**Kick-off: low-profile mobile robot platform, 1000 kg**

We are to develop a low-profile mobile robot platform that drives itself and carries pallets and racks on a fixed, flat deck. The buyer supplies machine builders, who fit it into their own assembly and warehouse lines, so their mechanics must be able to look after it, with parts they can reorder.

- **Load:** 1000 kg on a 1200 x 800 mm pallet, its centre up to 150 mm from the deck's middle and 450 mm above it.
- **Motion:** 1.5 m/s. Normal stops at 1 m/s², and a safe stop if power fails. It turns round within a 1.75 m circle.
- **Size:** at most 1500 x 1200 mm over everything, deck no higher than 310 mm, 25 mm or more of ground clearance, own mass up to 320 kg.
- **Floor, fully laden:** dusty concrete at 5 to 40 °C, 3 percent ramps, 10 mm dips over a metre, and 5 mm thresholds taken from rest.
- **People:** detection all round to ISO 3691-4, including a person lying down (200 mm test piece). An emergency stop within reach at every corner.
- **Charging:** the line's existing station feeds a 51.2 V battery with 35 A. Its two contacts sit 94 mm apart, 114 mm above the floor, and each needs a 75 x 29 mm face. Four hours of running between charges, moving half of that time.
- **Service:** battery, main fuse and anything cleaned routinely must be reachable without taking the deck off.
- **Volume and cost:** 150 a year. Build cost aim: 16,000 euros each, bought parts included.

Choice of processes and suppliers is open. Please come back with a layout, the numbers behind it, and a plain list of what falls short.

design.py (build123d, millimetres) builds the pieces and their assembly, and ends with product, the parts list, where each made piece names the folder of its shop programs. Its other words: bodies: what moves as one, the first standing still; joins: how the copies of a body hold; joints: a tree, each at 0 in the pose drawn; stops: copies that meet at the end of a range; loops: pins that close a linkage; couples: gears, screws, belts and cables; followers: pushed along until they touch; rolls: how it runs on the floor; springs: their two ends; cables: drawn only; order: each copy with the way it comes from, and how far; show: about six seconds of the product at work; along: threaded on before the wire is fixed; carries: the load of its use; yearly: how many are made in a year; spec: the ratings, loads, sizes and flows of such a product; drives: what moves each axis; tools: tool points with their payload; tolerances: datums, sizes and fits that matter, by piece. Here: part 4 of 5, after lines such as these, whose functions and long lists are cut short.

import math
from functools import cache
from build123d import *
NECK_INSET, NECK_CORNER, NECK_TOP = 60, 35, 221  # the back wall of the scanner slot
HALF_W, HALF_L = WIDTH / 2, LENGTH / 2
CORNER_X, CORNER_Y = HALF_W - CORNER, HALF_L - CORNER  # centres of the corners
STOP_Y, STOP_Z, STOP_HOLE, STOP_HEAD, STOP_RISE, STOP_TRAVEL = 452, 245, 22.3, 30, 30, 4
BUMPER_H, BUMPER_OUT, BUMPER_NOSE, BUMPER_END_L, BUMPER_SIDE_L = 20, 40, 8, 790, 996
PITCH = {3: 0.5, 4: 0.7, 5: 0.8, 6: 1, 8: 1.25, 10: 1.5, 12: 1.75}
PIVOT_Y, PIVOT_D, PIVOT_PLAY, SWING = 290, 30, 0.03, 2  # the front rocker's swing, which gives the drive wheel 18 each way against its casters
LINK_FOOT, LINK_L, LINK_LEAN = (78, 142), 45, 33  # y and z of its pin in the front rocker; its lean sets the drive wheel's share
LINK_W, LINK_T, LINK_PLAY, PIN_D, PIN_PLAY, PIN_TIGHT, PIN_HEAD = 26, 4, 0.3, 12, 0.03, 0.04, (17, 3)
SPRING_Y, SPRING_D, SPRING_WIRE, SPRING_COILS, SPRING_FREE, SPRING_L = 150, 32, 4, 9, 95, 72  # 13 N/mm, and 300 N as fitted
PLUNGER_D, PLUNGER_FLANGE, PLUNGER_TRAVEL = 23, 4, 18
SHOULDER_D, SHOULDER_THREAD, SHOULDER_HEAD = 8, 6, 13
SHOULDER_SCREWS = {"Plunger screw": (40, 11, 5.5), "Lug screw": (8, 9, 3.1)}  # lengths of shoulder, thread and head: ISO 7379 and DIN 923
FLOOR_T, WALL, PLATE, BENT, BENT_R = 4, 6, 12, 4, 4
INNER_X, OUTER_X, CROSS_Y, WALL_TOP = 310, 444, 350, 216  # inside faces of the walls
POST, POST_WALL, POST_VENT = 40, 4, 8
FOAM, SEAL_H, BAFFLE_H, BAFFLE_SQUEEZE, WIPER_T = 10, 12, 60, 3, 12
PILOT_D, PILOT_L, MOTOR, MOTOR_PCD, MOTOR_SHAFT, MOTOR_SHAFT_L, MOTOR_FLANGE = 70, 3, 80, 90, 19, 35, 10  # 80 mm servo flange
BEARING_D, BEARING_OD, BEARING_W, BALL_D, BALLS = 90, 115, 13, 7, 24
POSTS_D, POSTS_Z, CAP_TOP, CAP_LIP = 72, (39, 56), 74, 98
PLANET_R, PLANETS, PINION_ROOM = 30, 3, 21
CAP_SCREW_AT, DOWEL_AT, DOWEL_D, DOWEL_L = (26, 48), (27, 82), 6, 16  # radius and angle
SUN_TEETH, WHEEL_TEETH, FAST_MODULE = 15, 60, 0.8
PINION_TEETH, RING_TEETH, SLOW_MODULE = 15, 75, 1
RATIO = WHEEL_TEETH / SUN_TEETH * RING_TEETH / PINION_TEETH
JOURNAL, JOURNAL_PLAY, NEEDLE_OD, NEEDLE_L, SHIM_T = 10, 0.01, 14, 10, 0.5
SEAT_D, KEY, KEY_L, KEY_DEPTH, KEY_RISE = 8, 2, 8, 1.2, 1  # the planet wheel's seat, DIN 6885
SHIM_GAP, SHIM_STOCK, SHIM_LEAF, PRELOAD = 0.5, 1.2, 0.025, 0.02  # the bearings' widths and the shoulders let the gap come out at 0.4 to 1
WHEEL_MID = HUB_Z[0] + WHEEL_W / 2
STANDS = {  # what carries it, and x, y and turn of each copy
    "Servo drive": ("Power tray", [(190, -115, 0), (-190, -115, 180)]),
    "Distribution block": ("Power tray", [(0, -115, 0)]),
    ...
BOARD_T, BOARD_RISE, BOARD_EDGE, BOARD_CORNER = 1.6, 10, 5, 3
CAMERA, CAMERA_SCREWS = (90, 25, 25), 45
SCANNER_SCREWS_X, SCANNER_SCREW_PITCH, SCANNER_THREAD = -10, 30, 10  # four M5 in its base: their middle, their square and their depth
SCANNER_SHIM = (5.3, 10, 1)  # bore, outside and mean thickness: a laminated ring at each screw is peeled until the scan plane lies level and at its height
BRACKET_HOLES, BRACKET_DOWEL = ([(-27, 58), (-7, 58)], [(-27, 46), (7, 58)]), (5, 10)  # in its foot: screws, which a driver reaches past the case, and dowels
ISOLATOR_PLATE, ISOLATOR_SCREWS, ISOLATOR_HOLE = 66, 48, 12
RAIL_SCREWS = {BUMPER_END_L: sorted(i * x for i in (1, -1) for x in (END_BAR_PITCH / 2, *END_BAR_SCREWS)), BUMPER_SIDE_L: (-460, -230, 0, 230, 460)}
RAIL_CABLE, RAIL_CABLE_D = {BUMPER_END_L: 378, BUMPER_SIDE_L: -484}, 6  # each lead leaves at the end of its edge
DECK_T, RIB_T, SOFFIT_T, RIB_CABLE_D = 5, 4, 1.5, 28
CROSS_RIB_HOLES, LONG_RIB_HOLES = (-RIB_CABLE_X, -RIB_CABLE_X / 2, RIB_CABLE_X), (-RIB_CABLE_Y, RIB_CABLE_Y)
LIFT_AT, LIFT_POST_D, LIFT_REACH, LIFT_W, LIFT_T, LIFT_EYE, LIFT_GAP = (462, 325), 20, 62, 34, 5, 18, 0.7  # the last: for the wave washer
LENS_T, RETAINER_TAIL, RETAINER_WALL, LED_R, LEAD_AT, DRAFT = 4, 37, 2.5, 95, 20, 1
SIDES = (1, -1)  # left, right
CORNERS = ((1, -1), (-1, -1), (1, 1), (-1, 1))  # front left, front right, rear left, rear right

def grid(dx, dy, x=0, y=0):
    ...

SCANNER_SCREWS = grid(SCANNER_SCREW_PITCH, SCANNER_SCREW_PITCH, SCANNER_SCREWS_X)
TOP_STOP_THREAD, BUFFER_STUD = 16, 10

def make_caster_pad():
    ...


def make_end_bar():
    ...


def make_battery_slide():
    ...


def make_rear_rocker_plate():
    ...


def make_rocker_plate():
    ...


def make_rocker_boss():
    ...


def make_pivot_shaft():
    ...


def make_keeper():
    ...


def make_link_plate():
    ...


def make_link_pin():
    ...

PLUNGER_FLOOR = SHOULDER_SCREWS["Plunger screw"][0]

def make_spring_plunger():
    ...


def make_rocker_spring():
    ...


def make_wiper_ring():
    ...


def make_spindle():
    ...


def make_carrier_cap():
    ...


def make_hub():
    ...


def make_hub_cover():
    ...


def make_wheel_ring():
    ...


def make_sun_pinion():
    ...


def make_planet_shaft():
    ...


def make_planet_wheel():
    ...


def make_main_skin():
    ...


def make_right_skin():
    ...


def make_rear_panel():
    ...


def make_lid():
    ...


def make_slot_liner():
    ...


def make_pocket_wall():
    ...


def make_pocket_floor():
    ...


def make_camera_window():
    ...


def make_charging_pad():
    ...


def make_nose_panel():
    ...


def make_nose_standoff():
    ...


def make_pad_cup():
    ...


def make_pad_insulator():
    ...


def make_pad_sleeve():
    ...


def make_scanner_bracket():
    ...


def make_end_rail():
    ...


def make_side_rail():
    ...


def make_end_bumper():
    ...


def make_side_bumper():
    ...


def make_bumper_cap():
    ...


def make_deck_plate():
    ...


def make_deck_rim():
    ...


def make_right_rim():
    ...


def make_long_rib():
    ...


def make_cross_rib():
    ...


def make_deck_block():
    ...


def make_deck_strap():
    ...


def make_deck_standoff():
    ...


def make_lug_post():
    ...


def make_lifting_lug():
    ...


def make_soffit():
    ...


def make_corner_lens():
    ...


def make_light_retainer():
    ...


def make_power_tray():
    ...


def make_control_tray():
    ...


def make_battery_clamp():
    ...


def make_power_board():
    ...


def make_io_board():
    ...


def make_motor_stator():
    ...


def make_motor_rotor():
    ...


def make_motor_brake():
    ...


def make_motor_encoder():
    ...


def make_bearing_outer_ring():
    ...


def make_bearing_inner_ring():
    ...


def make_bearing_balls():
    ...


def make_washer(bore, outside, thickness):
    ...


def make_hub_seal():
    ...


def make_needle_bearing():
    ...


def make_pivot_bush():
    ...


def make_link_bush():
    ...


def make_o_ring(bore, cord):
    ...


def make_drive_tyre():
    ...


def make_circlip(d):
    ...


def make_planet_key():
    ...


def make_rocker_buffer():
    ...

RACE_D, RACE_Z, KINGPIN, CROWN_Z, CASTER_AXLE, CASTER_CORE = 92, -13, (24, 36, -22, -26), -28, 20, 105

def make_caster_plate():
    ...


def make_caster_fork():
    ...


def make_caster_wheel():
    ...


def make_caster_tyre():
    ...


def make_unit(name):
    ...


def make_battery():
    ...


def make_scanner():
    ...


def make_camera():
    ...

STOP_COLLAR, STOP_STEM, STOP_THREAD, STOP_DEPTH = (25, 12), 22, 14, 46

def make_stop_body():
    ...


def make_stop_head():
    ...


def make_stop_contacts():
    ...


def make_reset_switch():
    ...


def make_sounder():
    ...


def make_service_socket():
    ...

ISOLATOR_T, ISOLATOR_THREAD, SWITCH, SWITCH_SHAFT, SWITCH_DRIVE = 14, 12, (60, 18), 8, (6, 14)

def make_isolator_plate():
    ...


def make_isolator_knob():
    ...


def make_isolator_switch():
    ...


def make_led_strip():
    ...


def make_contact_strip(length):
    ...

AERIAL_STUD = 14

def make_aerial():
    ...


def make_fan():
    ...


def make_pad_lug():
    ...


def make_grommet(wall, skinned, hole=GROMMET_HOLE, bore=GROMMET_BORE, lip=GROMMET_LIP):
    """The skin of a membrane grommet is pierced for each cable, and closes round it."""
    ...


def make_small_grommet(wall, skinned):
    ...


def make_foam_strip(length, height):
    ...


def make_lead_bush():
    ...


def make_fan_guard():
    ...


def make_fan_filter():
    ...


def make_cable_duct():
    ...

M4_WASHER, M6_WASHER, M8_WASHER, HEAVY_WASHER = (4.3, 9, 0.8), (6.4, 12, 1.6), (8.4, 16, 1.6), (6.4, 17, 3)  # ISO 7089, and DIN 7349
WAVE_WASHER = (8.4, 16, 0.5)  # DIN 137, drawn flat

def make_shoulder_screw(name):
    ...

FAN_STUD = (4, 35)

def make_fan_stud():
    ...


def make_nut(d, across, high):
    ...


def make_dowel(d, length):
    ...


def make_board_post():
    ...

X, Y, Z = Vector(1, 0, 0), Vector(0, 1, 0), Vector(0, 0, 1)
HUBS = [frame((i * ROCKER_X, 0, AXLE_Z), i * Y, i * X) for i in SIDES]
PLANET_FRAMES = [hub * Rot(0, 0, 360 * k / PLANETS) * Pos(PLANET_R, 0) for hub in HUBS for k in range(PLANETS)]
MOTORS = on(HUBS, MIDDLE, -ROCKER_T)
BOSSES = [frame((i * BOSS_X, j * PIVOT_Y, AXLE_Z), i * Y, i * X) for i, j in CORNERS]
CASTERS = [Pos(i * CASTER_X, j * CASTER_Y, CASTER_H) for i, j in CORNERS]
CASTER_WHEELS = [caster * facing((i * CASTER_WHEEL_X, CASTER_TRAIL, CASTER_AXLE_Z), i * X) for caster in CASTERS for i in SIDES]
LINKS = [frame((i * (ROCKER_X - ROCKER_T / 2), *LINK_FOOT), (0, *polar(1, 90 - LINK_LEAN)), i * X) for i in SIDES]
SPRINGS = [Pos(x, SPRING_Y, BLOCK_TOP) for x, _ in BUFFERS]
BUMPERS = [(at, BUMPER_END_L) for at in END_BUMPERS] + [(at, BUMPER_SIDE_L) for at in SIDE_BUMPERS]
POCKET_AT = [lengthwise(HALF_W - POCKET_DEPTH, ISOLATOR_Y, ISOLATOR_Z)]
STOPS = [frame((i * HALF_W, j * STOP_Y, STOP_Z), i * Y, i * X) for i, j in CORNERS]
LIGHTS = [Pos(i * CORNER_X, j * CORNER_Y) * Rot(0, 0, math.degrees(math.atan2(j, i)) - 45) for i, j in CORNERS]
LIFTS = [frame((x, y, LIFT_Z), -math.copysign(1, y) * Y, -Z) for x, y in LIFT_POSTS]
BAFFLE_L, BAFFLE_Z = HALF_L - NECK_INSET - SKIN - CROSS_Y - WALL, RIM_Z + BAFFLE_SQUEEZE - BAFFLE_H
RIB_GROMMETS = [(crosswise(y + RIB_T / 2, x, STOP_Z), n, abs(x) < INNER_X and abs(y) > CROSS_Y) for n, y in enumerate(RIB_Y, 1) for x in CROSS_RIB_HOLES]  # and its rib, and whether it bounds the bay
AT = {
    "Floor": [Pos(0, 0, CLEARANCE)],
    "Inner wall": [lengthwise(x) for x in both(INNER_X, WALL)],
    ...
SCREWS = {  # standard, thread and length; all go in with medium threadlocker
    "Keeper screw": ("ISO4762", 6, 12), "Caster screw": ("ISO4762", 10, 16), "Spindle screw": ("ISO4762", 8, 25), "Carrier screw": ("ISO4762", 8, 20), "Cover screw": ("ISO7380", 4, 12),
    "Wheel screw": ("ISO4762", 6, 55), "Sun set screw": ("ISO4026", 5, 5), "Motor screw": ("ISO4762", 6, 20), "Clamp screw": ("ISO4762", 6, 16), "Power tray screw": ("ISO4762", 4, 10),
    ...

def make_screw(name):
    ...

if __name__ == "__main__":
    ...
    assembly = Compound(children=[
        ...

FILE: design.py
        *[at * make_end_bar() for at in AT["End bar"]],  # End bar
        *[at * make_battery_slide() for at in AT["Battery slide"]],  # Battery slide
        *[at * make_rocker_buffer() for at in AT["Rocker buffer"]],  # Rocker buffer
        *[at * make_rocker_spring() for at in AT["Rocker spring"]],  # Rocker spring
        *[at * make_spring_plunger() for at in AT["Spring plunger"]],  # Spring plunger
        *[at * make_shoulder_screw("Plunger screw") for at in AT["Plunger screw"]],  # Plunger screw
        *[at * make_pivot_shaft() for at in AT["Pivot shaft"]],  # Pivot shaft
        *[at * make_keeper() for at in AT["Keeper"]],  # Keeper
        *[at * make_screw("Keeper screw") for at in AT["Keeper screw"]],  # Keeper screw
        *[at * make_rocker_plate() for at in AT["Rocker plate"]],  # Rocker plate
        *[at * make_rear_rocker_plate() for at in AT["Rear rocker plate"]],  # Rear rocker plate
        *[at * make_rocker_boss() for at in AT["Rocker boss"]],  # Rocker boss
        *[at * make_pivot_bush() for at in AT["Pivot bush"]],  # Pivot bush
        *[at * make_link_bush() for at in AT["Link bush"]],  # Link bush
        *[at * make_link_plate() for at in AT["Link plate"]],  # Link plate
        *[at * make_link_pin() for at in AT["Link pin"]],  # Link pin
        *[at * make_circlip(PIN_D) for at in AT["Link circlip"]],  # Link circlip
        *[at * make_caster_pad() for at in AT["Caster pad"]],  # Caster pad
        *[at * make_caster_plate() for at in AT["Caster plate"]],  # Caster plate
        *[at * make_caster_fork() for at in AT["Caster fork"]],  # Caster fork
        *[at * make_caster_wheel() for at in AT["Caster wheel"]],  # Caster wheel
        *[at * make_caster_tyre() for at in AT["Caster tyre"]],  # Caster tyre
        *[at * make_screw("Caster screw") for at in AT["Caster screw"]],  # Caster screw
        *[at * make_spindle() for at in AT["Spindle"]],  # Spindle
        *[at * make_screw("Spindle screw") for at in AT["Spindle screw"]],  # Spindle screw
        *[at * make_o_ring(PILOT_D, 2) for at in AT["Pilot O ring"]],  # Pilot O ring
        *[at * make_o_ring(PILOT_D, 2) for at in AT["Motor O ring"]],  # Motor O ring
        *[at * make_carrier_cap() for at in AT["Carrier cap"]],  # Carrier cap
        *[at * make_washer(BEARING_D + 0.1, CAP_LIP, SHIM_GAP + PRELOAD) for at in AT["Preload shim"]],  # Preload shim
        *[at * make_dowel(DOWEL_D, DOWEL_L) for at in AT["Carrier dowel"]],  # Carrier dowel
        *[at * make_screw("Carrier screw") for at in AT["Carrier screw"]],  # Carrier screw
        *[at * make_needle_bearing() for at in AT["Inner needle bearing"]],  # Inner needle bearing
        *[at * make_needle_bearing() for at in AT["Outer needle bearing"]],  # Outer needle bearing
        *[at * make_washer(JOURNAL + 0.1, 16, SHIM_T) for at in AT["Inner planet washer"]],  # Inner planet washer
        *[at * make_washer(JOURNAL + 0.1, 16, SHIM_T) for at in AT["Outer planet washer"]],  # Outer planet washer
        *[at * make_planet_shaft() for at in AT["Planet shaft"]],  # Planet shaft
        *[at * make_planet_wheel() for at in AT["Planet wheel"]],  # Planet wheel
        *[at * make_planet_key() for at in AT["Planet key"]],  # Planet key
        *[at * make_circlip(SEAT_D) for at in AT["Outer circlip"]],  # Outer circlip
        *[at * make_bearing_outer_ring() for at in AT["Bearing outer ring"]],  # Bearing outer ring
        *[at * make_bearing_inner_ring() for at in AT["Bearing inner ring"]],  # Bearing inner ring
        *[at * make_bearing_balls() for at in AT["Bearing balls"]],  # Bearing balls
        *[at * make_hub() for at in AT["Hub"]],  # Hub
        *[at * make_hub_seal() for at in AT["Hub seal"]],  # Hub seal
        *[at * make_hub_cover() for at in AT["Hub cover"]],  # Hub cover
        *[at * make_o_ring(116, 2) for at in AT["Cover O ring"]],  # Cover O ring
        *[at * make_screw("Cover screw") for at in AT["Cover screw"]],  # Cover screw
        *[at * make_wheel_ring() for at in AT["Wheel ring"]],  # Wheel ring
        *[at * make_drive_tyre() for at in AT["Drive tyre"]],  # Drive tyre
        *[at * make_screw("Wheel screw") for at in AT["Wheel screw"]],  # Wheel screw
        *[at * make_motor_stator() for at in AT["Motor stator"]],  # Motor stator
        *[at * make_motor_brake() for at in AT["Motor brake"]],  # Motor brake
        *[at * make_motor_encoder() for at in AT["Motor encoder"]],  # Motor encoder
        *[at * make_motor_rotor() for at in AT["Motor rotor"]],  # Motor rotor
        *[at * make_sun_pinion() for at in AT["Sun pinion"]],  # Sun pinion
        *[at * make_screw("Sun set screw") for at in AT["Sun set screw"]],  # Sun set screw
        *[at * make_screw("Motor screw") for at in AT["Motor screw"]],  # Motor screw
        *[at * make_wiper_ring() for at in AT["Wiper ring"]],  # Wiper ring
        *[at * make_battery() for at in AT["Battery"]],  # Battery
        *[at * make_battery_clamp() for at in AT["Battery clamp"]],  # Battery clamp
        *[at * make_screw("Clamp screw") for at in AT["Clamp screw"]],  # Clamp screw
        *[at * make_screw("Battery screw") for at in AT["Battery screw"]],  # Battery screw
        *[at * make_power_tray() for at in AT["Power tray"]],  # Power tray
        *[at * make_control_tray() for at in AT["Control tray"]],  # Control tray
        *[at * make_screw("Power tray screw") for at in AT["Power tray screw"]],  # Power tray screw
        *[at * make_screw("Control tray screw") for at in AT["Control tray screw"]],  # Control tray screw
        *[at * make_unit("Servo drive") for at in AT["Servo drive"]],  # Servo drive
        *[at * make_unit("Distribution block") for at in AT["Distribution block"]],  # Distribution block
        *[at * make_unit("Contactor") for at in AT["Contactor"]],  # Contactor
        *[at * make_unit("Charge controller") for at in AT["Charge controller"]],  # Charge controller
        *[at * make_unit("Brake chopper") for at in AT["Brake chopper"]],  # Brake chopper
        *[at * make_unit("Converter") for at in AT["Converter"]],  # Converter
        *[at * make_unit("Computer") for at in AT["Computer"]],  # Computer
        *[at * make_unit("Safety controller") for at in AT["Safety controller"]],  # Safety controller
        *[at * make_unit("Ethernet switch") for at in AT["Ethernet switch"]],  # Ethernet switch
        *[at * make_unit("Radio") for at in AT["Radio"]],  # Radio
        *[at * make_unit("Fuse holder") for at in AT["Fuse holder"]],  # Fuse holder
        *[at * make_unit("Deck socket") for at in AT["Deck socket"]],  # Deck socket
        *[at * make_unit("Inertial sensor") for at in AT["Inertial sensor"]],  # Inertial sensor
        *[at * make_screw("Power unit screw") for at in AT["Power unit screw"]],  # Power unit screw
        *[at * make_screw("Control unit screw") for at in AT["Control unit screw"]],  # Control unit screw
        *[at * make_washer(*M4_WASHER) for at in AT["Floor washer"]],  # Floor washer
        *[at * make_screw("Floor unit screw") for at in AT["Floor unit screw"]],  # Floor unit screw
        *[at * make_power_board() for at in AT["Power board"]],  # Power board

        *[at * make_io_board() for at in AT["IO board"]],  # IO board
        *[at * make_board_post() for at in AT["Board post"]],  # Board post
        *[at * make_screw("Board screw") for at in AT["Board screw"]],  # Board screw
        *[at * make_cable_duct() for at in AT["Cable duct"]],  # Cable duct
        *[at * make_fan() for at in AT["Fan"]],  # Fan
        *[at * make_fan_guard() for at in AT["Fan guard"]],  # Fan guard
        *[at * make_fan_filter() for at in AT["Fan filter"]],  # Fan filter
        *[at * make_fan_stud() for at in AT["Fan stud"]],  # Fan stud
        *[at * make_nut(4, 7, 3.2) for at in AT["Fan nut"]],  # Fan nut
        *[at * make_fan_filter() for at in AT["Outlet screen"]],  # Outlet screen
        *[at * make_foam_strip(2 * (CROSS_Y - POST), SEAL_H) for at in AT["Side seal"]],  # Side seal
        *[at * make_foam_strip(2 * (INNER_X - POST), SEAL_H) for at in AT["End seal"]],  # End seal
        *[at * make_foam_strip(BAFFLE_L, BAFFLE_H) for at in AT["Baffle"]],  # Baffle
        *[at * make_grommet(WALL, False) for at in AT["Wall grommet"]],  # Wall grommet
        *[at * make_grommet(WALL, True) for at in AT["Side grommet"]],  # Side grommet
        *[at * make_grommet(BENT, True) for at in AT["Rib grommet"]],  # Rib grommet
        *[at * make_unit("Charge plug") for at in AT["Charge plug"]],  # Charge plug
        *[at * make_screw("Charge plug screw") for at in AT["Charge plug screw"]],  # Charge plug screw
        *[at * make_nose_standoff() for at in AT["Nose standoff"]],  # Nose standoff
        *[at * make_nose_panel() for at in AT["Nose panel"]],  # Nose panel
        *[at * make_screw("Nose screw") for at in AT["Nose screw"]],  # Nose screw
        *[at * make_camera() for at in AT["Camera"]],  # Camera
        *[at * make_screw("Camera screw") for at in AT["Camera screw"]],  # Camera screw
        *[at * make_pad_insulator() for at in AT["Pad insulator"]],  # Pad insulator
        *[at * make_washer(*M4_WASHER) for at in AT["Insulator washer"]],  # Insulator washer
        *[at * make_screw("Insulator screw") for at in AT["Insulator screw"]],  # Insulator screw
        *[at * make_pad_sleeve() for at in AT["Pad sleeve"]],  # Pad sleeve
        *[at * make_pad_cup() for at in AT["Pad cup"]],  # Pad cup
        *[at * make_charging_pad() for at in AT["Charging pad"]],  # Charging pad
        *[at * make_screw("Pad screw") for at in AT["Pad screw"]],  # Pad screw
        *[at * make_pad_lug() for at in AT["Pad lug"]],  # Pad lug
        *[at * make_washer(*M6_WASHER) for at in AT["Pad washer"]],  # Pad washer
        *[at * make_nut(6, 10, 5.2) for at in AT["Pad nut"]],  # Pad nut
        *[at * make_scanner_bracket() for at in AT["Scanner bracket"]],  # Scanner bracket
        *[at * make_washer(*SCANNER_SHIM) for at in AT["Scanner shim"]],  # Scanner shim
        *[at * make_scanner() for at in AT["Scanner"]],  # Scanner
        *[at * make_screw("Scanner screw") for at in AT["Scanner screw"]],  # Scanner screw
        *[at * make_dowel(*BRACKET_DOWEL) for at in AT["Bracket dowel"]],  # Bracket dowel
        *[at * make_screw("Bracket screw") for at in AT["Bracket screw"]],  # Bracket screw
        *[at * make_main_skin() for at in AT["Main skin"]],  # Main skin
        *[at * make_right_skin() for at in AT["Right skin"]],  # Right skin
        *[at * make_lid() for at in AT["Lid"]],  # Lid
        *[at * make_washer(*HEAVY_WASHER) for at in AT["Shell washer"]],  # Shell washer
        *[at * make_screw("Shell screw") for at in AT["Shell screw"]],  # Shell screw
        *[at * make_service_socket() for at in AT["Service socket"]],  # Service socket
        *[at * make_washer(22, 29, 6) for at in AT["Service socket nut"]],  # Service socket nut
        *[at * make_slot_liner() for at in AT["Slot liner"]],  # Slot liner
        *[at * make_pocket_wall() for at in AT["Pocket wall"]],  # Pocket wall
        *[at * make_pocket_floor() for at in AT["Pocket floor"]],  # Pocket floor
        *[at * make_isolator_plate() for at in AT["Isolator plate"]],  # Isolator plate
        *[at * make_isolator_knob() for at in AT["Isolator knob"]],  # Isolator knob
        *[at * make_isolator_switch() for at in AT["Isolator switch"]],  # Isolator switch
        *[at * make_screw("Isolator screw") for at in AT["Isolator screw"]],  # Isolator screw
        *[at * make_camera_window() for at in AT["Camera window"]],  # Camera window
        *[at * make_aerial() for at in AT["Aerial"]],  # Aerial
        *[at * make_nut(10, 16, 5) for at in AT["Aerial nut"]],  # Aerial nut
        *[at * make_rear_panel() for at in AT["Rear panel"]],  # Rear panel
        *[at * make_screw("Panel screw") for at in AT["Panel screw"]],  # Panel screw
        *[at * make_end_rail() for at in AT["End rail"]],  # End rail
        *[at * make_side_rail() for at in AT["Side rail"]],  # Side rail
        *[at * make_screw("Rail screw") for at in AT["Rail screw"]],  # Rail screw
        *[at * make_lead_bush() for at in AT["Lead bush"]],  # Lead bush
        *[at * make_end_bumper() for at in AT["End bumper"]],  # End bumper
        *[at * make_side_bumper() for at in AT["Side bumper"]],  # Side bumper
        *[at * make_contact_strip(BUMPER_END_L) for at in AT["End contact strip"]],  # End contact strip
        *[at * make_contact_strip(BUMPER_SIDE_L) for at in AT["Side contact strip"]],  # Side contact strip
        *[at * make_bumper_cap() for at in AT["Bumper cap"]],  # Bumper cap
        *[at * make_deck_plate() for at in AT["Deck plate"]],  # Deck plate
        *[at * make_deck_rim() for at in AT["Deck rim"]],  # Deck rim
        *[at * make_right_rim() for at in AT["Right rim"]],  # Right rim
        *[at * make_long_rib() for at in AT["Long rib"]],  # Long rib
        *[at * make_cross_rib() for at in AT["Cross rib"]],  # Cross rib
        *[at * make_small_grommet(RIB_T, False) for at in AT["Deck grommet"]],  # Deck grommet
        *[at * make_small_grommet(RIB_T, True) for at in AT["Bay grommet"]],  # Bay grommet
        *[at * make_deck_block() for at in AT["Deck block"]],  # Deck block
        *[at * make_deck_strap() for at in AT["Deck strap"]],  # Deck strap
        *[at * make_washer(*M8_WASHER) for at in AT["Deck washer"]],  # Deck washer
        *[at * make_screw("Deck screw") for at in AT["Deck screw"]],  # Deck screw
        *[at * make_deck_standoff() for at in AT["Deck standoff"]],  # Deck standoff
        *[at * make_soffit() for at in AT["Soffit"]],  # Soffit
        *[at * make_screw("Soffit screw") for at in AT["Soffit screw"]],  # Soffit screw
        *[at * make_small_grommet(SOFFIT_T, True) for at in AT["Soffit grommet"]],  # Soffit grommet
        *[at * make_lug_post() for at in AT["Lug post"]],  # Lug post
        *[at * make_lifting_lug() for at in AT["Lifting lug"]],  # Lifting lug
        *[at * make_washer(*WAVE_WASHER) for at in AT["Lug washer"]],  # Lug washer
        *[at * make_shoulder_screw("Lug screw") for at in AT["Lug screw"]],  # Lug screw
        *[at * make_light_retainer() for at in AT["Light retainer"]],  # Light retainer
        *[at * make_led_strip() for at in AT["LED strip"]],  # LED strip
        *[at * make_corner_lens() for at in AT["Corner lens"]],  # Corner lens
        *[at * make_stop_body() for at in AT["Stop button body"]],  # Stop button body
        *[at * make_stop_head() for at in AT["Stop button head"]],  # Stop button head
        *[at * make_washer(22, 29, 6) for at in AT["Stop button nut"]],  # Stop button nut
        *[at * make_stop_contacts() for at in AT["Stop button contacts"]],  # Stop button contacts
        *[at * make_reset_switch() for at in AT["Reset switch"]],  # Reset switch
        *[at * make_washer(22, 29, 6) for at in AT["Reset switch nut"]],  # Reset switch nut
        *[at * make_sounder() for at in AT["Sounder"]],  # Sounder
        *[at * make_washer(22, 29, 6) for at in AT["Sounder nut"]],  # Sounder nut
        *[at * make_unit("Deck junction") for at in AT["Deck junction"]],  # Deck junction
        *[at * make_screw("Junction screw") for at in AT["Junction screw"]],  # Junction screw
    ])


# ======== The product

def each(name, *numbers):
    """The names of a piece's copies: all of them, or those numbered."""
    return [f"{name}-{k}" for k in numbers or range(1, len(AT[name]) + 1)]


def share(name, k, of=2):
    """The copies that belong to the k-th of several like assemblies."""
    count = len(AT[name]) // of
    return each(name)[k * count:(k + 1) * count]


def shares(k, of, *names):
    return [copy for name in names for copy in share(name, k, of)]


def spot(at, x=0, y=0, z=0):
    return [round(v, 3) for v in (at * Pos(x, y, z)).position]


def heading(at, way=Z):
    return [round(v, 4) for v in (at * Pos(way)).position - at.position]


def made(material, finish, *names):
    return {name: {"folder": name.lower().replace(" ", "_"), "material": material, "finish": finish} for name in names}


def bought(what, material, finish, grams, **more):
    return {"bought": what, "material": material, "finish": finish, "grams": grams, **more}


def thread(male, d, start, end, pitch=None):
    return {"male": male, "d": d, "pitch": pitch or PITCH[d], "from": list(start), "to": list(end)}


BLACK, FRAME_GREY = "#1b1b1c paint", "#3a3d40 paint"
SERVO = "brushless servo motor 48 V 750 W, 2.4 Nm at 3000 rpm, 8 Nm peak, 80 mm flange, with shaft seal, 24 V spring brake 4 Nm for emergency stops of 3 kJ, and safety encoder with two outputs"
HUB_BEARING = "angular contact ball bearing 71818, 90 x 115 x 13"
CASTER = "twin wheel swivel castor 125 mm, crowned polyurethane, 35 mm offset, ball bearings, 500 kg, plate 135 x 110"
STOP_BUTTON = "emergency stop button 22 mm, 30 mm head, pull release, 2 NC"
ISOLATOR = "battery isolator switch 80 V 125 A, with rotary handle 62 mm, red on yellow, detent and shrouded terminals"
RESET = "key switch 22 mm, flush, 24 V, spring return from reset, staying in brake release"
SCANNER = "safety laser scanner, Leuze RSL 230 or equal: IEC 61496 type 3, PL d, 275 degrees, 3 m protective field, 80 x 80 x 86, 24 V 7 W, Ethernet and paired safety outputs"
SOUNDER = "panel buzzer 22 mm, 24 V 20 mA, 95 dB, with leads"
SERVICE = "panel socket 22 mm, keyed, 4 shrouded poles, 60 V 20 A"
NEEDLES = bought("drawn cup needle bearing HK1010, 10 x 14 x 10", "bearing steel", "bright steel", 4.1)
THRUST_WASHER = bought("shim ring DIN 988 10 x 16 x 0.5, hardened", "spring steel", "bright steel", 0.5)
MAT = bought("dust filter 120 mm, a washable mat in a frame of magnet strip", "ferrite magnet, rubber bonded", "black plastic", 45)
SPONGE = "self-adhesive strip of closed-cell EPDM foam"

PIECES = {
    **made("mild steel S235", FRAME_GREY, "Floor", "Inner wall", "Outer wall", "Front wall", "Rear wall", "Nose wall", "Tail rib", "Post", "Post cap", "Stop block", "Shell guide", "Deck anchor",
           "Battery slide", "Caster pad"),
    **made("structural steel S355", FRAME_GREY, "Rocker plate", "Rear rocker plate", "Rocker boss"),
    **made("structural steel S355", "zinc steel", "Link plate"),
    **made("structural steel S355", "blackened steel", "Lifting lug"),
    **made("spring steel", "blackened steel", "Rocker spring"),
    **made("structural steel S500MC", BLACK, "Deck plate"),
    **made("structural steel S355", BLACK, "Long rib", "Cross rib"),
    **made("mild steel S235", "zinc steel", "Keeper", "Top stop", "Nose panel", "Scanner bracket"),
    **made("alloy steel 42CrMo4", "ground steel", "Pivot shaft", "Link pin"),
    **made("alloy steel 42CrMo4", "blackened steel", "Spindle", "Hub"),
    **made("alloy steel 42CrMo4", "bright steel", "Carrier cap"),
    **made("case-hardening steel 16MnCr5", "ground steel", "Sun pinion", "Planet shaft", "Planet wheel"),
    **made("steel C45", "blackened steel", "Wheel ring", "Spring plunger"),
    **made("aluminium 6061-T6", "black anodised aluminium", "Hub cover"),
    **made("aluminium 6061-T6", "aluminium", "Power tray", "Control tray", "Battery clamp"),
    **made("aluminium 5052-H32", BLACK, "Soffit"),
    **made("aluminium 6063-T6", "aluminium", "End rail", "Side rail"),
    **made("steel DC01", BLACK, "Main skin", "Right skin", "Lid", "Slot liner", "Pocket floor", "Rear panel", "Deck rim", "Right rim"),
    **made("mild steel S235", BLACK, "Pocket wall", "Side bar", "End bar", "Deck block", "Deck strap", "Deck standoff", "Nose standoff", "Lug post"),
    **made("felt", "grey felt", "Wiper ring"),
    **made("rubber EPDM", "#d8d21c rubber", "End bumper", "Side bumper", "Bumper cap"),
    **made("copper", "copper", "Charging pad", "Pad sleeve"),
    **made("acetal (POM)", "black plastic", "Pad insulator", "Pad cup"),
    **made("acrylic", "#08080a plastic", "Camera window"),  # dark, clear to infrared
    **made("acrylic", "white plastic", "Corner lens"),  # opal
    **made("ABS", "white plastic", "Light retainer"),
    **made("FR4", "green plastic", "Power board", "IO board"),
    **{name: {"bought": f"{standard} M{d}x{length}", "finish": "blackened steel"} for name, (standard, d, length) in SCREWS.items()},
    "Motor stator": bought(SERVO, "aluminium", "black paint", 2100),
    "Motor rotor": bought(SERVO, "steel", "bright steel", 900),
    "Motor brake": bought(SERVO, "steel", "dark grey paint", 1000),
    "Motor encoder": bought(SERVO, "aluminium", "black plastic", 150),
    "Bearing outer ring": bought(HUB_BEARING, "bearing steel", "ground steel", 125),
    "Bearing inner ring": bought(HUB_BEARING, "bearing steel", "ground steel", 105),
    "Bearing balls": bought(HUB_BEARING, "steel balls in a brass cage", "brass", 50),
    "Inner needle bearing": NEEDLES, "Outer needle bearing": NEEDLES,
    "Inner planet washer": THRUST_WASHER, "Outer planet washer": THRUST_WASHER,
    "Outer circlip": bought("shaft circlip DIN 471 8 x 0.8, groove 7.6 x 0.9", "spring steel", "blackened spring steel", 0.2),
    "Link circlip": bought("shaft circlip DIN 471 12 x 1, groove 11.5 x 1.1", "spring steel", "blackened spring steel", 0.5),
    "Link bush": bought("flanged composite bush 12 x 14 x 7, flange 20", "mild steel strip with sintered bronze and PTFE lining", "tin-plated steel", 3.35),
    "Plunger screw": bought("shoulder screw 8 x 40, M6, ISO 7379, 12.9", "alloy steel", "blackened steel", 23, threads=[thread(True, SHOULDER_THREAD, (0, 0, 0), (0, 0, -SHOULDER_SCREWS["Plunger screw"][1]))]),
    "Lug screw": bought("slotted pan head screw with shoulder 8 x 8, M6, DIN 923", "steel", "blackened steel", 8, threads=[thread(True, SHOULDER_THREAD, (0, 0, 0), (0, 0, -SHOULDER_SCREWS["Lug screw"][1]))]),
    "Lug washer": {"bought": "DIN137 M8"},
    "Planet key": bought("parallel key DIN6885 A 2 x 2 x 8, steel C45", "steel C45", "bright steel", 0.24),
    "Carrier dowel": {"bought": f"ISO2338 {DOWEL_D}x{DOWEL_L}"},
    "Bracket dowel": {"bought": "ISO2338 {}x{}".format(*BRACKET_DOWEL)},
    "Hub seal": bought("rotary shaft seal 100 x 120 x 8, type A, nbr", "rubber NBR", "black rubber", 60),
    "Pilot O ring": {"bought": "ORING 70x2"},
    "Motor O ring": {"bought": "ORING 70x2"},
    "Preload shim": bought(f"laminated shim ring 90 x 98, sold {SHIM_STOCK} thick in leaves of {SHIM_LEAF}, and drawn as peeled", "steel", "bright steel", 4.8),
    "Cover O ring": {"bought": "ORING 116x2"},
    "Drive tyre": bought("polyurethane tyre 200 x 65, 93 Shore A, bonded on a 180 mm ring", "polyurethane", "#e2621b plastic", 470),
    "Pivot bush": bought("flanged sintered bush 30 x 38 x 30, flange 46 x 4", "sintered bronze SINT-A50, oil-soaked", "bronze", 98.5),
    "Rocker buffer": bought("polyurethane stop buffer 30 x 20, stud M8", "polyurethane", "#c98a2b plastic", 28, threads=[thread(True, 8, (0, 0, 0), (0, 0, -BUFFER_STUD))]),
    "Caster plate": bought(CASTER, "steel", "zinc steel", 1050),
    "Caster fork": bought(CASTER, "steel", "zinc steel", 1450),
    "Caster wheel": bought(CASTER, "aluminium", "aluminium", 500),
    "Caster tyre": bought(CASTER, "polyurethane", "#e2621b plastic", 120),
    "Battery": bought("lithium iron phosphate battery 51.2 V 50 Ah, 16 cells, with protection board, 100 A fuse, thermistors, shunt and CAN", "steel", "#c9cdd1 paint", 27000),
    "Servo drive": bought("servo drive 48 V 30 A, 90 A peak, 30 A input fuse, CAN, safe torque off, 24 V brake output", "aluminium", "#27507f paint", 600),
    "Distribution block": bought("two-pole distribution terminal block 125 A, with 50 A and 15 A branch fuses", "PA6 V0", "grey plastic", 340),
    "Contactor": bought("DC contactor 80 V 100 A, coil 24 V 3 W, with mirror contact", "PA6 V0", "black plastic", 350),
    "Charge controller": bought("charge controller 60 V 40 A, fed by the charger, with two-pole relay, blocking diode, pad voltage monitor, 40 A fuse and CAN", "aluminium", "dark grey paint", 450),
    "Brake chopper": bought("brake chopper 48 V, cutting in at 60 V, with 1 ohm resistor for 3.6 kW over 1 s and thermal cut-out", "aluminium", "aluminium", 600),
    "Converter": bought("DC-DC converter 48 V to 24 V 10 A 240 W", "aluminium", "aluminium", 520),
    "Fuse holder": bought("fuse holder with 63 A 80 V fuse", "PA6 V0", "black plastic", 110),
    "Inertial sensor": bought("inertial sensor, six axes, USB 5 V 0.5 W", "aluminium", "#d9661f paint", 55),
    "Computer": bought("fanless navigation computer 24 V 30 W", "aluminium", "dark grey paint", 1100),
    "Safety controller": bought("two-channel safety controller 24 V 6 W, with speed monitor for two encoders and Ethernet", "PC V0", "yellow plastic", 420),
    "Ethernet switch": bought("Ethernet switch 24 V 3 W, power over Ethernet", "aluminium", "#2f6f4f paint", 200),
    "Radio": bought("WLAN radio 24 V 4 W, power over Ethernet", "aluminium", "light grey paint", 130),
    "Deck junction": bought("junction box with 12-pole plug, 24 V 4 A", "PA6 V0", "grey plastic", 110),
    "Deck socket": bought("socket block for two keyed plugs, 24 V 4 A", "PA6 V0", "grey plastic", 70),
    "Charge plug": bought("two-pole keyed plug and socket 60 V 50 A, shrouded", "PA6 V0", "#c0281e plastic", 80),
    "Scanner shim": bought(f"laminated shim ring {SCANNER_SHIM[0]} x {SCANNER_SHIM[1]}, sold {2 * SCANNER_SHIM[2]} thick in leaves of {SHIM_LEAF}, and drawn as peeled", "steel", "bright steel", 0.44),
    "Scanner": bought(SCANNER, "aluminium", "#101012 plastic", 600, threads=[thread(False, 5, (x, y, 0), (x, y, SCANNER_THREAD)) for x, y in SCANNER_SCREWS]),
    "Camera": bought("depth camera, USB 5 V 2 W", "aluminium", "dark grey paint", 75, threads=[thread(False, 4, (i * CAMERA_SCREWS / 2, 0, 0), (i * CAMERA_SCREWS / 2, 0, 8)) for i in SIDES]),
    "Fan": bought("axial fan 120 x 120 x 25, 24 V 4 W, 135 m3/h, with solid corners", "PBT", "black plastic", 170),
    "Fan stud": {"bought": "STUD M{}x{}".format(*FAN_STUD)},
    "Fan nut": {"bought": "ISO4032 M4"},
    "Stop button body": bought(STOP_BUTTON, "PA6", "#c4161c plastic", 12, threads=[thread(True, 22, (0, 0, -STOP_THREAD), (0, 0, -0.5), 1.5)]),
    "Stop button head": bought(STOP_BUTTON, "PA6", "#c4161c plastic", 10),
    "Stop button nut": bought(STOP_BUTTON, "PA6", "grey plastic", 3, threads=[thread(False, 22, (0, 0, 0), (0, 0, 6), 1.5)]),
    "Stop button contacts": bought(STOP_BUTTON, "PA6", "grey plastic", 28),
    "Isolator plate": bought(ISOLATOR, "PA6", "yellow plastic", 30, threads=[thread(False, 4, (x, y, 0), (x, y, ISOLATOR_THREAD)) for x, y in grid(ISOLATOR_SCREWS, ISOLATOR_SCREWS)]),
    "Isolator knob": bought(ISOLATOR, "PA6", "#c4161c plastic", 45),
    "Isolator switch": bought(ISOLATOR, "PA6 V0", "grey plastic", 190),
    "Reset switch": bought(RESET, "PA6", "black plastic", 45, threads=[thread(True, 22, (0, 0, -STOP_THREAD), (0, 0, -0.5), 1.5)]),
    "Reset switch nut": bought(RESET, "PA6", "grey plastic", 3, threads=[thread(False, 22, (0, 0, 0), (0, 0, 6), 1.5)]),
    "Sounder": bought(SOUNDER, "ABS", "black plastic", 18, threads=[thread(True, 22, (0, 0, -STOP_THREAD), (0, 0, -0.5), 1.5)]),
    "Sounder nut": bought(SOUNDER, "PA6", "grey plastic", 3, threads=[thread(False, 22, (0, 0, 0), (0, 0, 6), 1.5)]),
    "Service socket": bought(SERVICE, "PA6 V0", "black plastic", 30, threads=[thread(True, 22, (0, 0, -STOP_THREAD), (0, 0, -0.5), 1.5)]),
    "Service socket nut": bought(SERVICE, "PA6", "grey plastic", 3, threads=[thread(False, 22, (0, 0, 0), (0, 0, 6), 1.5)]),
    "LED strip": bought("flexible LED strip 24 V 3 W, white, 210 mm, self-adhesive", "polyimide", "white plastic", 8),
    "End contact strip": bought("safety edge contact strip 24 V, 786 mm, with end lead and 8k2 end resistor", "rubber EPDM", "black rubber", 70),
    "Side contact strip": bought("safety edge contact strip 24 V, 992 mm, with end lead and 8k2 end resistor", "rubber EPDM", "black rubber", 88),
    "Aerial": bought("flat WLAN antenna, stud M10", "ASA", "black plastic", 25, threads=[thread(True, 10, (0, 0, 0), (0, 0, -AERIAL_STUD))]),
    "Aerial nut": {"bought": "ISO4035 M10"},
    "Pad lug": bought("right-angle ring terminal 10 mm2, M6", "copper, tinned", "tin", 6),
    "Pad washer": {"bought": "ISO7089 M6"},
    "Deck washer": {"bought": "ISO7089 M8"},
    "Shell washer": bought("heavy washer DIN 7349, 6.4 x 17 x 3", "steel", "zinc steel", 4.6),
    **{name: {"bought": "ISO7089 M4"} for name in ("Insulator washer", "Floor washer")},
    "Pad nut": {"bought": "ISO4032 M6"},
    "Board post": bought("male-female hexagon standoff M3 x 10 + 5, brass", "brass", "brass", 2, threads=[thread(True, 3, (0, 0, 0), (0, 0, -5)), thread(False, 3, (0, 0, BOARD_RISE), (0, 0, BOARD_RISE - 7))]),
    "Wall grommet": bought("rubber grommet 44 x 36, 6 mm panel", "rubber EPDM", "black rubber", 10),
    "Side grommet": bought("membrane grommet 44 x 36, 6 mm panel", "rubber EPDM", "black rubber", 11),
    "Rib grommet": bought("membrane grommet 44 x 36, 4 mm panel", "rubber EPDM", "black rubber", 10),
    "Bay grommet": bought("membrane grommet 28 x 24, 4 mm panel", "rubber EPDM", "black rubber", 3),
    "Soffit grommet": bought("membrane grommet 28 x 24, 1.5 mm panel", "rubber EPDM", "black rubber", 2.6),
    "Side seal": bought(f"{SPONGE}, 12 x 10, 620 long", "foam", "black rubber", 10),  # the ribs of the deck press the seals down from 12 to 7.5
    "End seal": bought(f"{SPONGE}, 12 x 10, 540 long", "foam", "black rubber", 8),
    "Baffle": bought(f"{SPONGE}, 60 x 10, 207 long", "foam", "black rubber", 16),
    "Deck grommet": bought("rubber grommet 28 x 24, 4 mm panel", "rubber EPDM", "black rubber", 2.5),
    "Lead bush": bought("rubber cable bush 6 x 4, 12 long", "rubber EPDM", "black rubber", 0.3),
    "Fan guard": bought("finger guard 120 mm", "steel", "chrome", 38),
    "Fan filter": MAT,
    "Outlet screen": MAT,  # only filtered air passes it, so that it stays clean; it keeps the caster's dust out while the fan stands
    "Cable duct": bought("slotted cable duct 40 x 40, 160 mm", "PVC", "grey plastic", 50),
}

HANDS = ("left", "right")
CORNER_NAMES = ("front left", "front right", "rear left", "rear right")
LIFT_OVER = round(math.degrees(math.asin((LIFT_AT[0] - LIFT_W / 2 - HALF_W + NECK_INSET) / LIFT_REACH)), 1)
BODIES, JOINTS, JOINS, COUPLES, END_STOPS, DRIVES = {"frame": ["Floor-1"]}, [], [], [], [], []
LOOPS, FOLLOWERS, COILS = [], [], []


def joint(name, carrier, copies, at, axis, kind="hinge", **more):
    BODIES[name] = copies
    JOINTS.append({"name": name, "type": kind, "on": carrier, "moves": name, "at": at, "axis": list(axis), **more})


def join(how, ones, others):
    """Joins copies pair by pair; a shorter list is shared out evenly."""
    count = max(len(ones), len(others))
    JOINS.extend([ones[k * len(ones) // count], others[k * len(others) // count], how] for k in range(count))


for k, hand in enumerate(HANDS):
    n, axle = k + 1, spot(HUBS[k], z=WHEEL_MID)
    front, rear = (shares(m, 4, "Rocker boss", "Pivot bush", "Caster pad", "Caster plate", "Caster screw") + share("Link bush", eye, 4) for m, eye in ((k, 2 * k), (k + 2, 2 * k + 1)))
    joint(f"{hand} rocker", "frame", shares(k, 2, "Rocker plate", "Spindle", "Spindle screw", "Pilot O ring", "Motor O ring", "Carrier cap", "Preload shim", "Carrier dowel", "Carrier screw",
                                            "Inner needle bearing", "Outer needle bearing", "Inner planet washer", "Outer planet washer", "Bearing inner ring", "Motor stator", "Motor brake", "Motor encoder",
                                            "Motor screw", "Wiper ring") + front, spot(BOSSES[k]), X, range=[-SWING, SWING], holds_by="load")  # it swings over uneven ground; a level floor holds it at 0
    END_STOPS += [{"joint": f"{hand} rocker", "at": angle, "between": [f"Rocker plate-{n}", buffer]} for angle, buffer in zip((-SWING, SWING), share("Rocker buffer", k))]
    joint(f"{hand} rear rocker", "frame", [f"Rear rocker plate-{n}"] + rear, spot(BOSSES[k + 2]), X)
    joint(f"{hand} link", f"{hand} rocker", shares(k, 2, "Link plate", "Link pin", "Link circlip"), spot(LINKS[k]), X)
    LOOPS.append({"between": [f"{hand} link", f"{hand} rear rocker"], "at": spot(LINKS[k], LINK_L), "axis": list(X)})
    plunger = f"Spring plunger-{n}"
    joint(f"{hand} plunger", "frame", [plunger], spot(SPRINGS[k], z=PLUNGER_FLOOR), -Z, "slide", range=[0, PLUNGER_TRAVEL])
    END_STOPS += [{"joint": f"{hand} plunger", "at": travel, "between": [plunger, f"{end}-{n}"]} for travel, end in ((0, "Plunger screw"), (PLUNGER_TRAVEL, "Stop block"))]
    FOLLOWERS.append({"joint": f"{hand} plunger", "between": [plunger, f"Rocker plate-{n}"], "toward": -1})
    COILS.append({"copy": f"Rocker spring-{n}", "from": ["frame", spot(SPRINGS[k])], "to": [f"{hand} plunger", spot(SPRINGS[k], z=SPRING_L)]})
    joint(f"{hand} wheel", f"{hand} rocker", shares(k, 2, "Hub", "Bearing outer ring", "Bearing balls", "Hub seal", "Hub cover", "Cover O ring", "Cover screw", "Wheel ring", "Drive tyre", "Wheel screw"), axle, X)
    for p in range(PLANETS):
        m = k * PLANETS + p
        joint(f"{hand} planet {p + 1}", f"{hand} rocker", shares(m, 2 * PLANETS, "Planet shaft", "Planet wheel", "Planet key", "Outer circlip"), spot(PLANET_FRAMES[m], z=WHEEL_MID), X)
        COUPLES.append({"follows": f"{hand} planet {p + 1}", "drive": f"{hand} wheel", "ratio": RING_TEETH / PINION_TEETH, "between": [f"Planet shaft-{m + 1}", f"Hub-{n}"]})
    joint(f"{hand} rotor", f"{hand} rocker", shares(k, 2, "Motor rotor", "Sun pinion", "Sun set screw"), spot(MOTORS[k]), X)
    COUPLES.append({"follows": f"{hand} rotor", "drive": f"{hand} planet 1", "ratio": -WHEEL_TEETH / SUN_TEETH, "between": [f"Sun pinion-{n}", f"Planet wheel-{k * PLANETS + 1}"]})
    # 2.4 Nm x 20 x 0.9; the drive limits the peak to 8 Nm; 143 rpm gives 1.5 m/s
    DRIVES.append({"joint": f"{hand} wheel", "by": [f"Motor stator-{n}", f"Motor rotor-{n}"], "rated": round(2.4 * RATIO * 0.9), "peak": 144, "speed": 858, "brake": True})

for k, corner in enumerate(CORNER_NAMES):
    joint(f"{corner} swivel", f"{HANDS[k % 2]} {'rocker' if k < 2 else 'rear rocker'}", share("Caster fork", k, 4), spot(CASTERS[k], z=RACE_Z), Z)
    for m in (2 * k, 2 * k + 1):
        joint(f"{corner} caster wheel {m % 2 + 1}", f"{corner} swivel", shares(m, 8, "Caster wheel", "Caster tyre"), spot(CASTER_WHEELS[m]), X)
    head, body = f"Stop button head-{k + 1}", f"Stop button body-{k + 1}"
    joint(f"{corner} stop", "frame", [head], spot(STOPS[k], z=STOP_RISE), heading(STOPS[k], -Z), "slide", range=[0, STOP_TRAVEL], holds_by=[head, body])
    END_STOPS += [{"joint": f"{corner} stop", "at": travel, "between": [head, body]} for travel in (0, STOP_TRAVEL)]
    i, j = CORNERS[k]  # a lug swings outward from under the deck, and meets the slot's wall at both ends
    joint(f"{corner} lug", "frame", [f"Lifting lug-{k + 1}"], spot(LIFTS[k], z=LIFT_T / 2), i * j * Z, range=[-LIFT_OVER, 180 + LIFT_OVER], holds_by=[f"Lug washer-{k + 1}", f"Lifting lug-{k + 1}"])
    END_STOPS += [{"joint": f"{corner} lug", "at": angle, "between": [f"Lifting lug-{k + 1}", f"Slot liner-{k // 2 + 1}"]} for angle in (-LIFT_OVER, 180 + LIFT_OVER)]
joint("isolator", "frame", ["Isolator knob-1"], spot(POCKET_AT[0]), X, range=[0, 90], holds_by=["Isolator knob-1", "Isolator plate-1"])

for name in ("Inner wall", "Outer wall", "Front wall", "Rear wall", "Nose wall", "Tail rib", "Post", "Stop block", "Shell guide", "Battery slide"):  # MAG fillets
    join("weld", each(name), ["Floor-1"])
join("weld", each("Deck anchor"), ["Front wall-1", "Rear wall-1"])
for name, walls in (("Front wall", each("Outer wall", 1, 2) + each("Nose wall")), ("Rear wall", each("Outer wall", 3, 4) + each("Tail rib"))):
    join("weld", each("Inner wall") + walls, each(name))
join("weld", each("Stop block"), each("Inner wall"))
join("weld", each("Post"), each("Inner wall", 1, 2, 1, 2))
join("weld", each("Post"), ["Front wall-1", "Rear wall-1"])
join("weld", each("Post cap"), each("Post"))
join("weld", each("Rocker boss") + each("Caster pad"), 2 * (each("Rocker plate") + each("Rear rocker plate")))
join("weld", ["Main skin-1", "Right skin-1"] + each("Slot liner"), ["Lid-1"])  # TIG, ground flush
join("weld", ["Right skin-1"], ["Main skin-1"])
join("weld", each("Side bar"), ["Main skin-1", "Right skin-1"])  # stitched from inside
join("weld", each("End bar"), ["Main skin-1", "Rear panel-1"])
join("weld", each("Nose standoff"), ["Main skin-1"])
join("weld", ["Pocket floor-1", "Main skin-1"], ["Pocket wall-1"])
for name in ("Deck rim", "Right rim", "Long rib", "Cross rib", "Deck block", "Deck strap", "Deck standoff", "Lug post"):  # stitched from below
    join("weld", each(name), ["Deck plate-1"])
join("weld", ["Right rim-1", "Slot liner-2"], ["Deck rim-1", "Slot liner-1"])
for long_rib in each("Long rib"):  # welded at every crossing, which closes the half slots
    join("weld", each("Cross rib"), [long_rib])
join("weld", each("Deck block"), each("Long rib", 1, 2, 1, 2))
join("weld", each("Deck block"), each("Cross rib", 1, 4))
for part, seat in (("Pivot bush", "Rocker boss"), ("Inner needle bearing", "Spindle"), ("Outer needle bearing", "Carrier cap"), ("Carrier dowel", "Spindle"), ("Hub seal", "Hub"), ("Bearing outer ring", "Hub"),
                   ("Planet wheel", "Planet shaft"), ("Bracket dowel", "Floor"), ("Fan stud", "Rear panel")):
    join("press", each(part), each(seat))
join("press", each("Link bush"), [f"{plate}-{n}" for n in (1, 2) for plate in ("Rocker plate", "Rear rocker plate")])
join("press", each("Link pin"), each("Link plate", 2, 4))
join("magnet", ["Fan filter-1", "Outlet screen-1"], ["Rear panel-1", "Nose wall-1"])
join("snap", each("Outer circlip") + each("Link circlip"), each("Planet shaft") + each("Link pin"))
join("snap", each("Wall grommet") + each("Side grommet") + each("Soffit grommet"), 3 * ["Front wall-1"] + each("Inner wall") + ["Soffit-1"])
join("snap", each("Rib grommet"), 2 * ["Nose wall-1"] + each("Tail rib"))
join("snap", each("Deck grommet"), [rib for rib in each("Long rib") for _ in LONG_RIB_HOLES] + [f"Cross rib-{n}" for _, n, bounds in RIB_GROMMETS if not bounds])
join("snap", each("Bay grommet"), [f"Cross rib-{n}" for _, n, bounds in RIB_GROMMETS if bounds])
join("glue", each("Wiper ring"), each("Rocker plate"))

join("glue", each("Side seal") + each("End seal") + each("Baffle"), each("Inner wall") + ["Front wall-1", "Rear wall-1"] + 2 * ["Nose wall-1"] + each("Tail rib"))
join("press", each("Lead bush"), each("End rail") + each("Side rail"))
join("glue", each("Drive tyre"), each("Wheel ring"))
join("glue", each("Caster tyre"), each("Caster wheel"))  # cast on by the caster's maker
join("glue", ["Camera window-1"], ["Main skin-1"])
join("glue", each("LED strip") + each("Corner lens"), 2 * each("Light retainer"))
join("glue", each("Bumper cap"), each("End bumper") + each("Side bumper"))


def put(copies, way, travel=300):
    return {"put": [copies] if isinstance(copies, str) else copies, "from": list(way), "travel": travel}


def group(name, *steps):
    return {"group": name, "steps": list(steps)}


def first(*copies):
    return {"put": list(copies)}


def rocker_steps(k):
    """One side's linked rockers with their casters, its drive unit and its motor, each built on the bench and then fitted. The gears are greased for life before the cover goes on."""
    hand, out = HANDS[k], SIDES[k] * X

    def mine(*names):
        return shares(k, 2, *names)

    def bearing(m):
        return shares(2 * k + m, 4, "Bearing outer ring", "Bearing inner ring", "Bearing balls")

    def beam(name, plate, m, eye):
        bushes = zip(share("Pivot bush", m, 4) + share("Link bush", eye, 4), 2 * [out, -out])
        return group(name, first(*mine(plate)), put(share("Rocker boss", m, 4), out, 130), put(share("Caster pad", m, 4), -Z, 100), *[put(bush, way, 40) for bush, way in bushes],
                     put(caster(m), -Z, 160), put(share("Caster screw", m, 4), -Z, 160))

    def pivot(m):
        name, screws = f"{CORNER_NAMES[m]} pivot", share("Keeper screw", m, 4)
        return [group(name, first(f"Pivot shaft-{m + 1}"), put(f"Keeper-{m + 1}", -out, 20), put(screws[2:], -out, 40)), put(f"@{name}", -out, 150), put(screws[:2], -out, 40)]

    keys = [put(key, heading(at), 10) for key, at in zip(mine("Planet key"), AT["Planet key"][k * PLANETS:])]
    return [
        group(f"{hand} hub", first(*mine("Hub")), put(bearing(0), -out, 40), put(mine("Hub seal"), -out, 30)),
        group(f"{hand} cap", first(*mine("Carrier cap")), put(mine("Outer needle bearing", "Preload shim"), -out, 20)),
        group(f"{hand} cover", first(*mine("Hub cover")), put(mine("Cover O ring"), -out, 20)),
        group(f"{hand} tread", first(*mine("Wheel ring")), put(mine("Drive tyre"), out, 80)),
        group(f"{hand} drive", first(*mine("Spindle")), *[put(mine(name), out, 80) for name in ("Inner needle bearing", "Carrier dowel", "Inner planet washer", "Planet shaft")],
              put(f"@{hand} hub", out, 90), put(mine("Outer planet washer"), out, 50), put(bearing(1), out, 50), put(f"@{hand} cap", out, 50), put(mine("Carrier screw"), out, 60), *keys,
              put(mine("Planet wheel"), out, 30), put(mine("Outer circlip"), out, 30), put(f"@{hand} cover", out, 30), put(mine("Cover screw"), out, 30), put(f"@{hand} tread", out, 90),
              put(mine("Wheel screw"), out, 90), put(mine("Pilot O ring"), -out, 20)),
        beam(f"{hand} rocker", "Rocker plate", k, 2 * k), beam(f"{hand} rear rocker", "Rear rocker plate", k + 2, 2 * k + 1),
        group(f"{hand} link", first(mine("Link plate")[1]), put(mine("Link pin"), -out, 40)),
        group(f"{hand} bogie", first(f"@{hand} rocker"), put(mine("Wiper ring"), -out, 30), put(f"@{hand} rear rocker", Z, 200), put(f"@{hand} link", -out, 40),
              put(mine("Link plate")[0], out, 30), put(mine("Link circlip"), out, 20)),
        group(f"{hand} motor", first(*mine("Motor stator", "Motor rotor", "Motor brake", "Motor encoder")), put(mine("Motor O ring"), out, 50), put(mine("Sun pinion"), out, 50),
              put(mine("Sun set screw"), Z, 50)),
        group(f"{hand} top stop", first(*mine("Top stop")), put(mine("Rocker buffer")[1:], -Z, 30)),
        put(mine("Rocker buffer")[:1], Z), put(mine("Rocker spring"), Z), put(mine("Spring plunger"), Z), put(mine("Plunger screw"), Z),
        put(f"@{hand} bogie", Z), *pivot(k), *pivot(k + 2), put(f"@{hand} top stop", Z, 100), put(mine("Top stop screw"), -out, 40),
        put(f"@{hand} drive", out, 200), put(mine("Spindle screw"), -out, 60), {"put": [f"@{hand} motor"], "path": [list(-130 * out), [0, 0, 200]]}, put(mine("Motor screw"), -out, 190),
    ]


def caster(k):
    return shares(k, 4, "Caster plate", "Caster fork", "Caster wheel", "Caster tyre")


def tray_steps(name, board, k, screws):
    units = [copy for unit, (carrier, _) in STANDS.items() if carrier == name for copy in each(unit)]
    return [group(name.lower(), first(f"{name}-1"), put(units, Z, 100), put(each(screws), Z, 100), put(share("Board post", k), Z, 100), put(f"{board}-1", Z, 100), put(share("Board screw", k), Z, 100)),
            put(f"@{name.lower()}", Z), put(each(f"{name} screw"), Z)]


def bumper_steps(k):
    """The strip is drawn into the rubber, and that into its rail, with the lead trailing from the end; the lead is then tucked through its bush, and the caps go on."""
    (at, length), kind, n = BUMPERS[k], "End" if k < 2 else "Side", k % 2 + 1
    before, lead_end = sum(len(RAIL_SCREWS[other]) for _, other in BUMPERS[:k]), heading(at, math.copysign(1, RAIL_CABLE[length]) * X)
    return [put(f"{kind} rail-{n}", heading(at, Y), 60), put(each("Rail screw")[before:before + len(RAIL_SCREWS[length])] + [f"Lead bush-{k + 1}"], heading(at, Y), 60),
            group(f"edge {k + 1}", first(f"{kind} bumper-{n}"), put(f"{kind} contact strip-{n}", lead_end, 1200)), put(f"@edge {k + 1}", lead_end, 1200),
            *[put(cap, heading(at, i * X), 200) for cap, i in zip(share("Bumper cap", k, 4), SIDES)]]


def singly(name, way=Z, travel=60):
    """Each copy comes along its own axis."""
    return [put(copy, heading(at, way), travel) for copy, at in zip(each(name), AT[name])]


ORDER = [
    first("Floor-1"), put(["Front wall-1", "Rear wall-1"], Z), put(each("Inner wall"), Z), put(each("Post"), Z), put(each("Post cap"), Z), put(each("Stop block"), Z),
    put(each("Outer wall"), Z), put(["Nose wall-1"] + each("Tail rib"), Z), put(each("Battery slide"), Y, 600), put(each("Deck anchor") + each("Shell guide"), Z), put(each("Bracket dowel"), Z),
    *rocker_steps(0), *rocker_steps(1), *singly("Wall grommet", travel=20), *singly("Side grommet", travel=20), *singly("Rib grommet", travel=20),
    *tray_steps("Power tray", "Power board", 0, "Power unit screw"),
    put(["Fuse holder-1", "Deck socket-1", "Brake chopper-1", "Inertial sensor-1", "Cable duct-1"], Z), put(each("Floor washer"), Z), put(each("Floor unit screw"), Z),
    *tray_steps("Control tray", "IO board", 1, "Control unit screw"),
    put("Sounder-1", X, 30), put("Sounder nut-1", -X, 25), put("Charge plug-1", -X, 30), put(each("Charge plug screw"), -X, 50), {"put": ["Outlet screen-1"], "path": [[3, 0, 0], [0, 0, 200]]},
    *[step for k in range(2) for step in (group(f"scanner {k + 1}", first(f"Scanner bracket-{k + 1}"), put(share("Scanner shim", k), Z, 20), put(f"Scanner-{k + 1}", Z, 100),
                                                put(share("Scanner screw", k), -Z, 120)), put(f"@scanner {k + 1}", Z))],
    put(each("Bracket screw"), Z), put(each("Battery clamp"), Z), put(each("Clamp screw"), Z), put("Battery-1", Y, 560), put(each("Battery screw"), Z),
    group("nose", first("Nose panel-1"), put("Camera-1", -Y, 60), put(each("Camera screw"), Y, 40), put("Pad insulator-1", -Y, 60), put(each("Insulator washer"), -Y, 60),
          put(each("Insulator screw"), -Y, 60), put(each("Pad sleeve"), -Y, 60), put(each("Pad cup"), -Y, 40), put(each("Charging pad"), -Y, 40), put(each("Pad screw"), -Y, 60),
          put(each("Pad lug") + each("Pad washer"), Y, 40), put(each("Pad nut"), Y, 40)),
    group("shell", first("Lid-1"), put("Main skin-1", -Z, 200), put("Right skin-1", -Z, 200), put("Slot liner-1", Z, 50), put("Slot liner-2", Z, 50), put("Pocket wall-1", -X, 60),
          put(each("Side bar") + share("End bar", 0), -Z, 50), put(each("Nose standoff"), Y, 40), put("Service socket-1", -X, 40), put("Service socket nut-1", X, 40),
          put("Pocket floor-1", -X, 60), put(["Isolator plate-1", "Isolator knob-1"], X, 60), put("Isolator switch-1", -X, 60), put(each("Isolator screw"), -X, 60), put("Camera window-1", Y, 40),
          put("@nose", Y, 100), put(each("Nose screw"), Y, 40), *singly("Aerial", travel=80), *singly("Aerial nut", travel=40)),
    put("@shell", Z), put(each("Shell washer"), Z, 60), put(each("Shell screw"), Z, 60),
    group("rear door", first("Rear panel-1"), put(share("End bar", 1), -Y, 40), put(each("Fan stud"), Y, 50), put("Fan-1", -Y, 60), put("Fan guard-1", -Y, 60), put(each("Fan nut"), -Y, 30), *bumper_steps(1)),
    put("@rear door", Y, 60), put(each("Panel screw"), Y, 40), put("Fan filter-1", Y, 50), *bumper_steps(0), *bumper_steps(2), *bumper_steps(3),
    put(each("Side seal") + each("End seal"), Z, 60), put(each("Baffle"), Z, 100),
    group("deck", first("Deck plate-1"), put(each("Long rib"), -Z, 60), put(each("Cross rib"), -Z, 60), put(each("Deck block"), -Z, 60), put(each("Deck standoff") + each("Lug post"), -Z, 60), put("Deck rim-1", -Z, 60),
          put("Right rim-1", -Z, 60), put(each("Deck strap"), -Z, 60), *singly("Deck grommet", travel=20), *singly("Bay grommet", travel=20), *[step for k in range(4) for step in (
              group(f"light {k + 1}", first(f"Light retainer-{k + 1}"), put(f"LED strip-{k + 1}", Z, 60)), put(f"@light {k + 1}", -Z, 60),
              put(f"Corner lens-{k + 1}", heading(LIGHTS[k], (X + Y).normalized()), 150), put(shares(k, 4, "Stop button body", "Stop button head"), heading(STOPS[k]), 40),
              put(f"Stop button nut-{k + 1}", heading(STOPS[k], -Z), 30), put(f"Stop button contacts-{k + 1}", heading(STOPS[k], -Z), 30))],
          put("Reset switch-1", Y, 60), put("Reset switch nut-1", -Y, 45), put("Deck junction-1", -Z, 60), put(each("Junction screw"), X, 40), put("Soffit-1", -Z, 60), put(each("Soffit screw"), -Z, 30),
          put("Soffit grommet-1", -Z, 20), put(each("Lifting lug"), -Z, 20), put(each("Lug washer"), -Z, 20), put(each("Lug screw"), -Z, 30)),
    put(each("Deck spigot"), Z, 40), put("@deck", Z, 150), *singly("Deck washer", travel=100), *singly("Deck screw", travel=120),
]


STOP_LEADS, LED_LEAD_X, LED_LEAD_Y = 6, CORNER_X - LEAD_AT, CORNER_Y - LEAD_AT


def lead(at, place=(0, 0, 0), way=Z, body="frame"):
    """Where a cable leaves a piece, and which way."""
    return body, Vector(spot(at, *place)), Vector(heading(at, way))
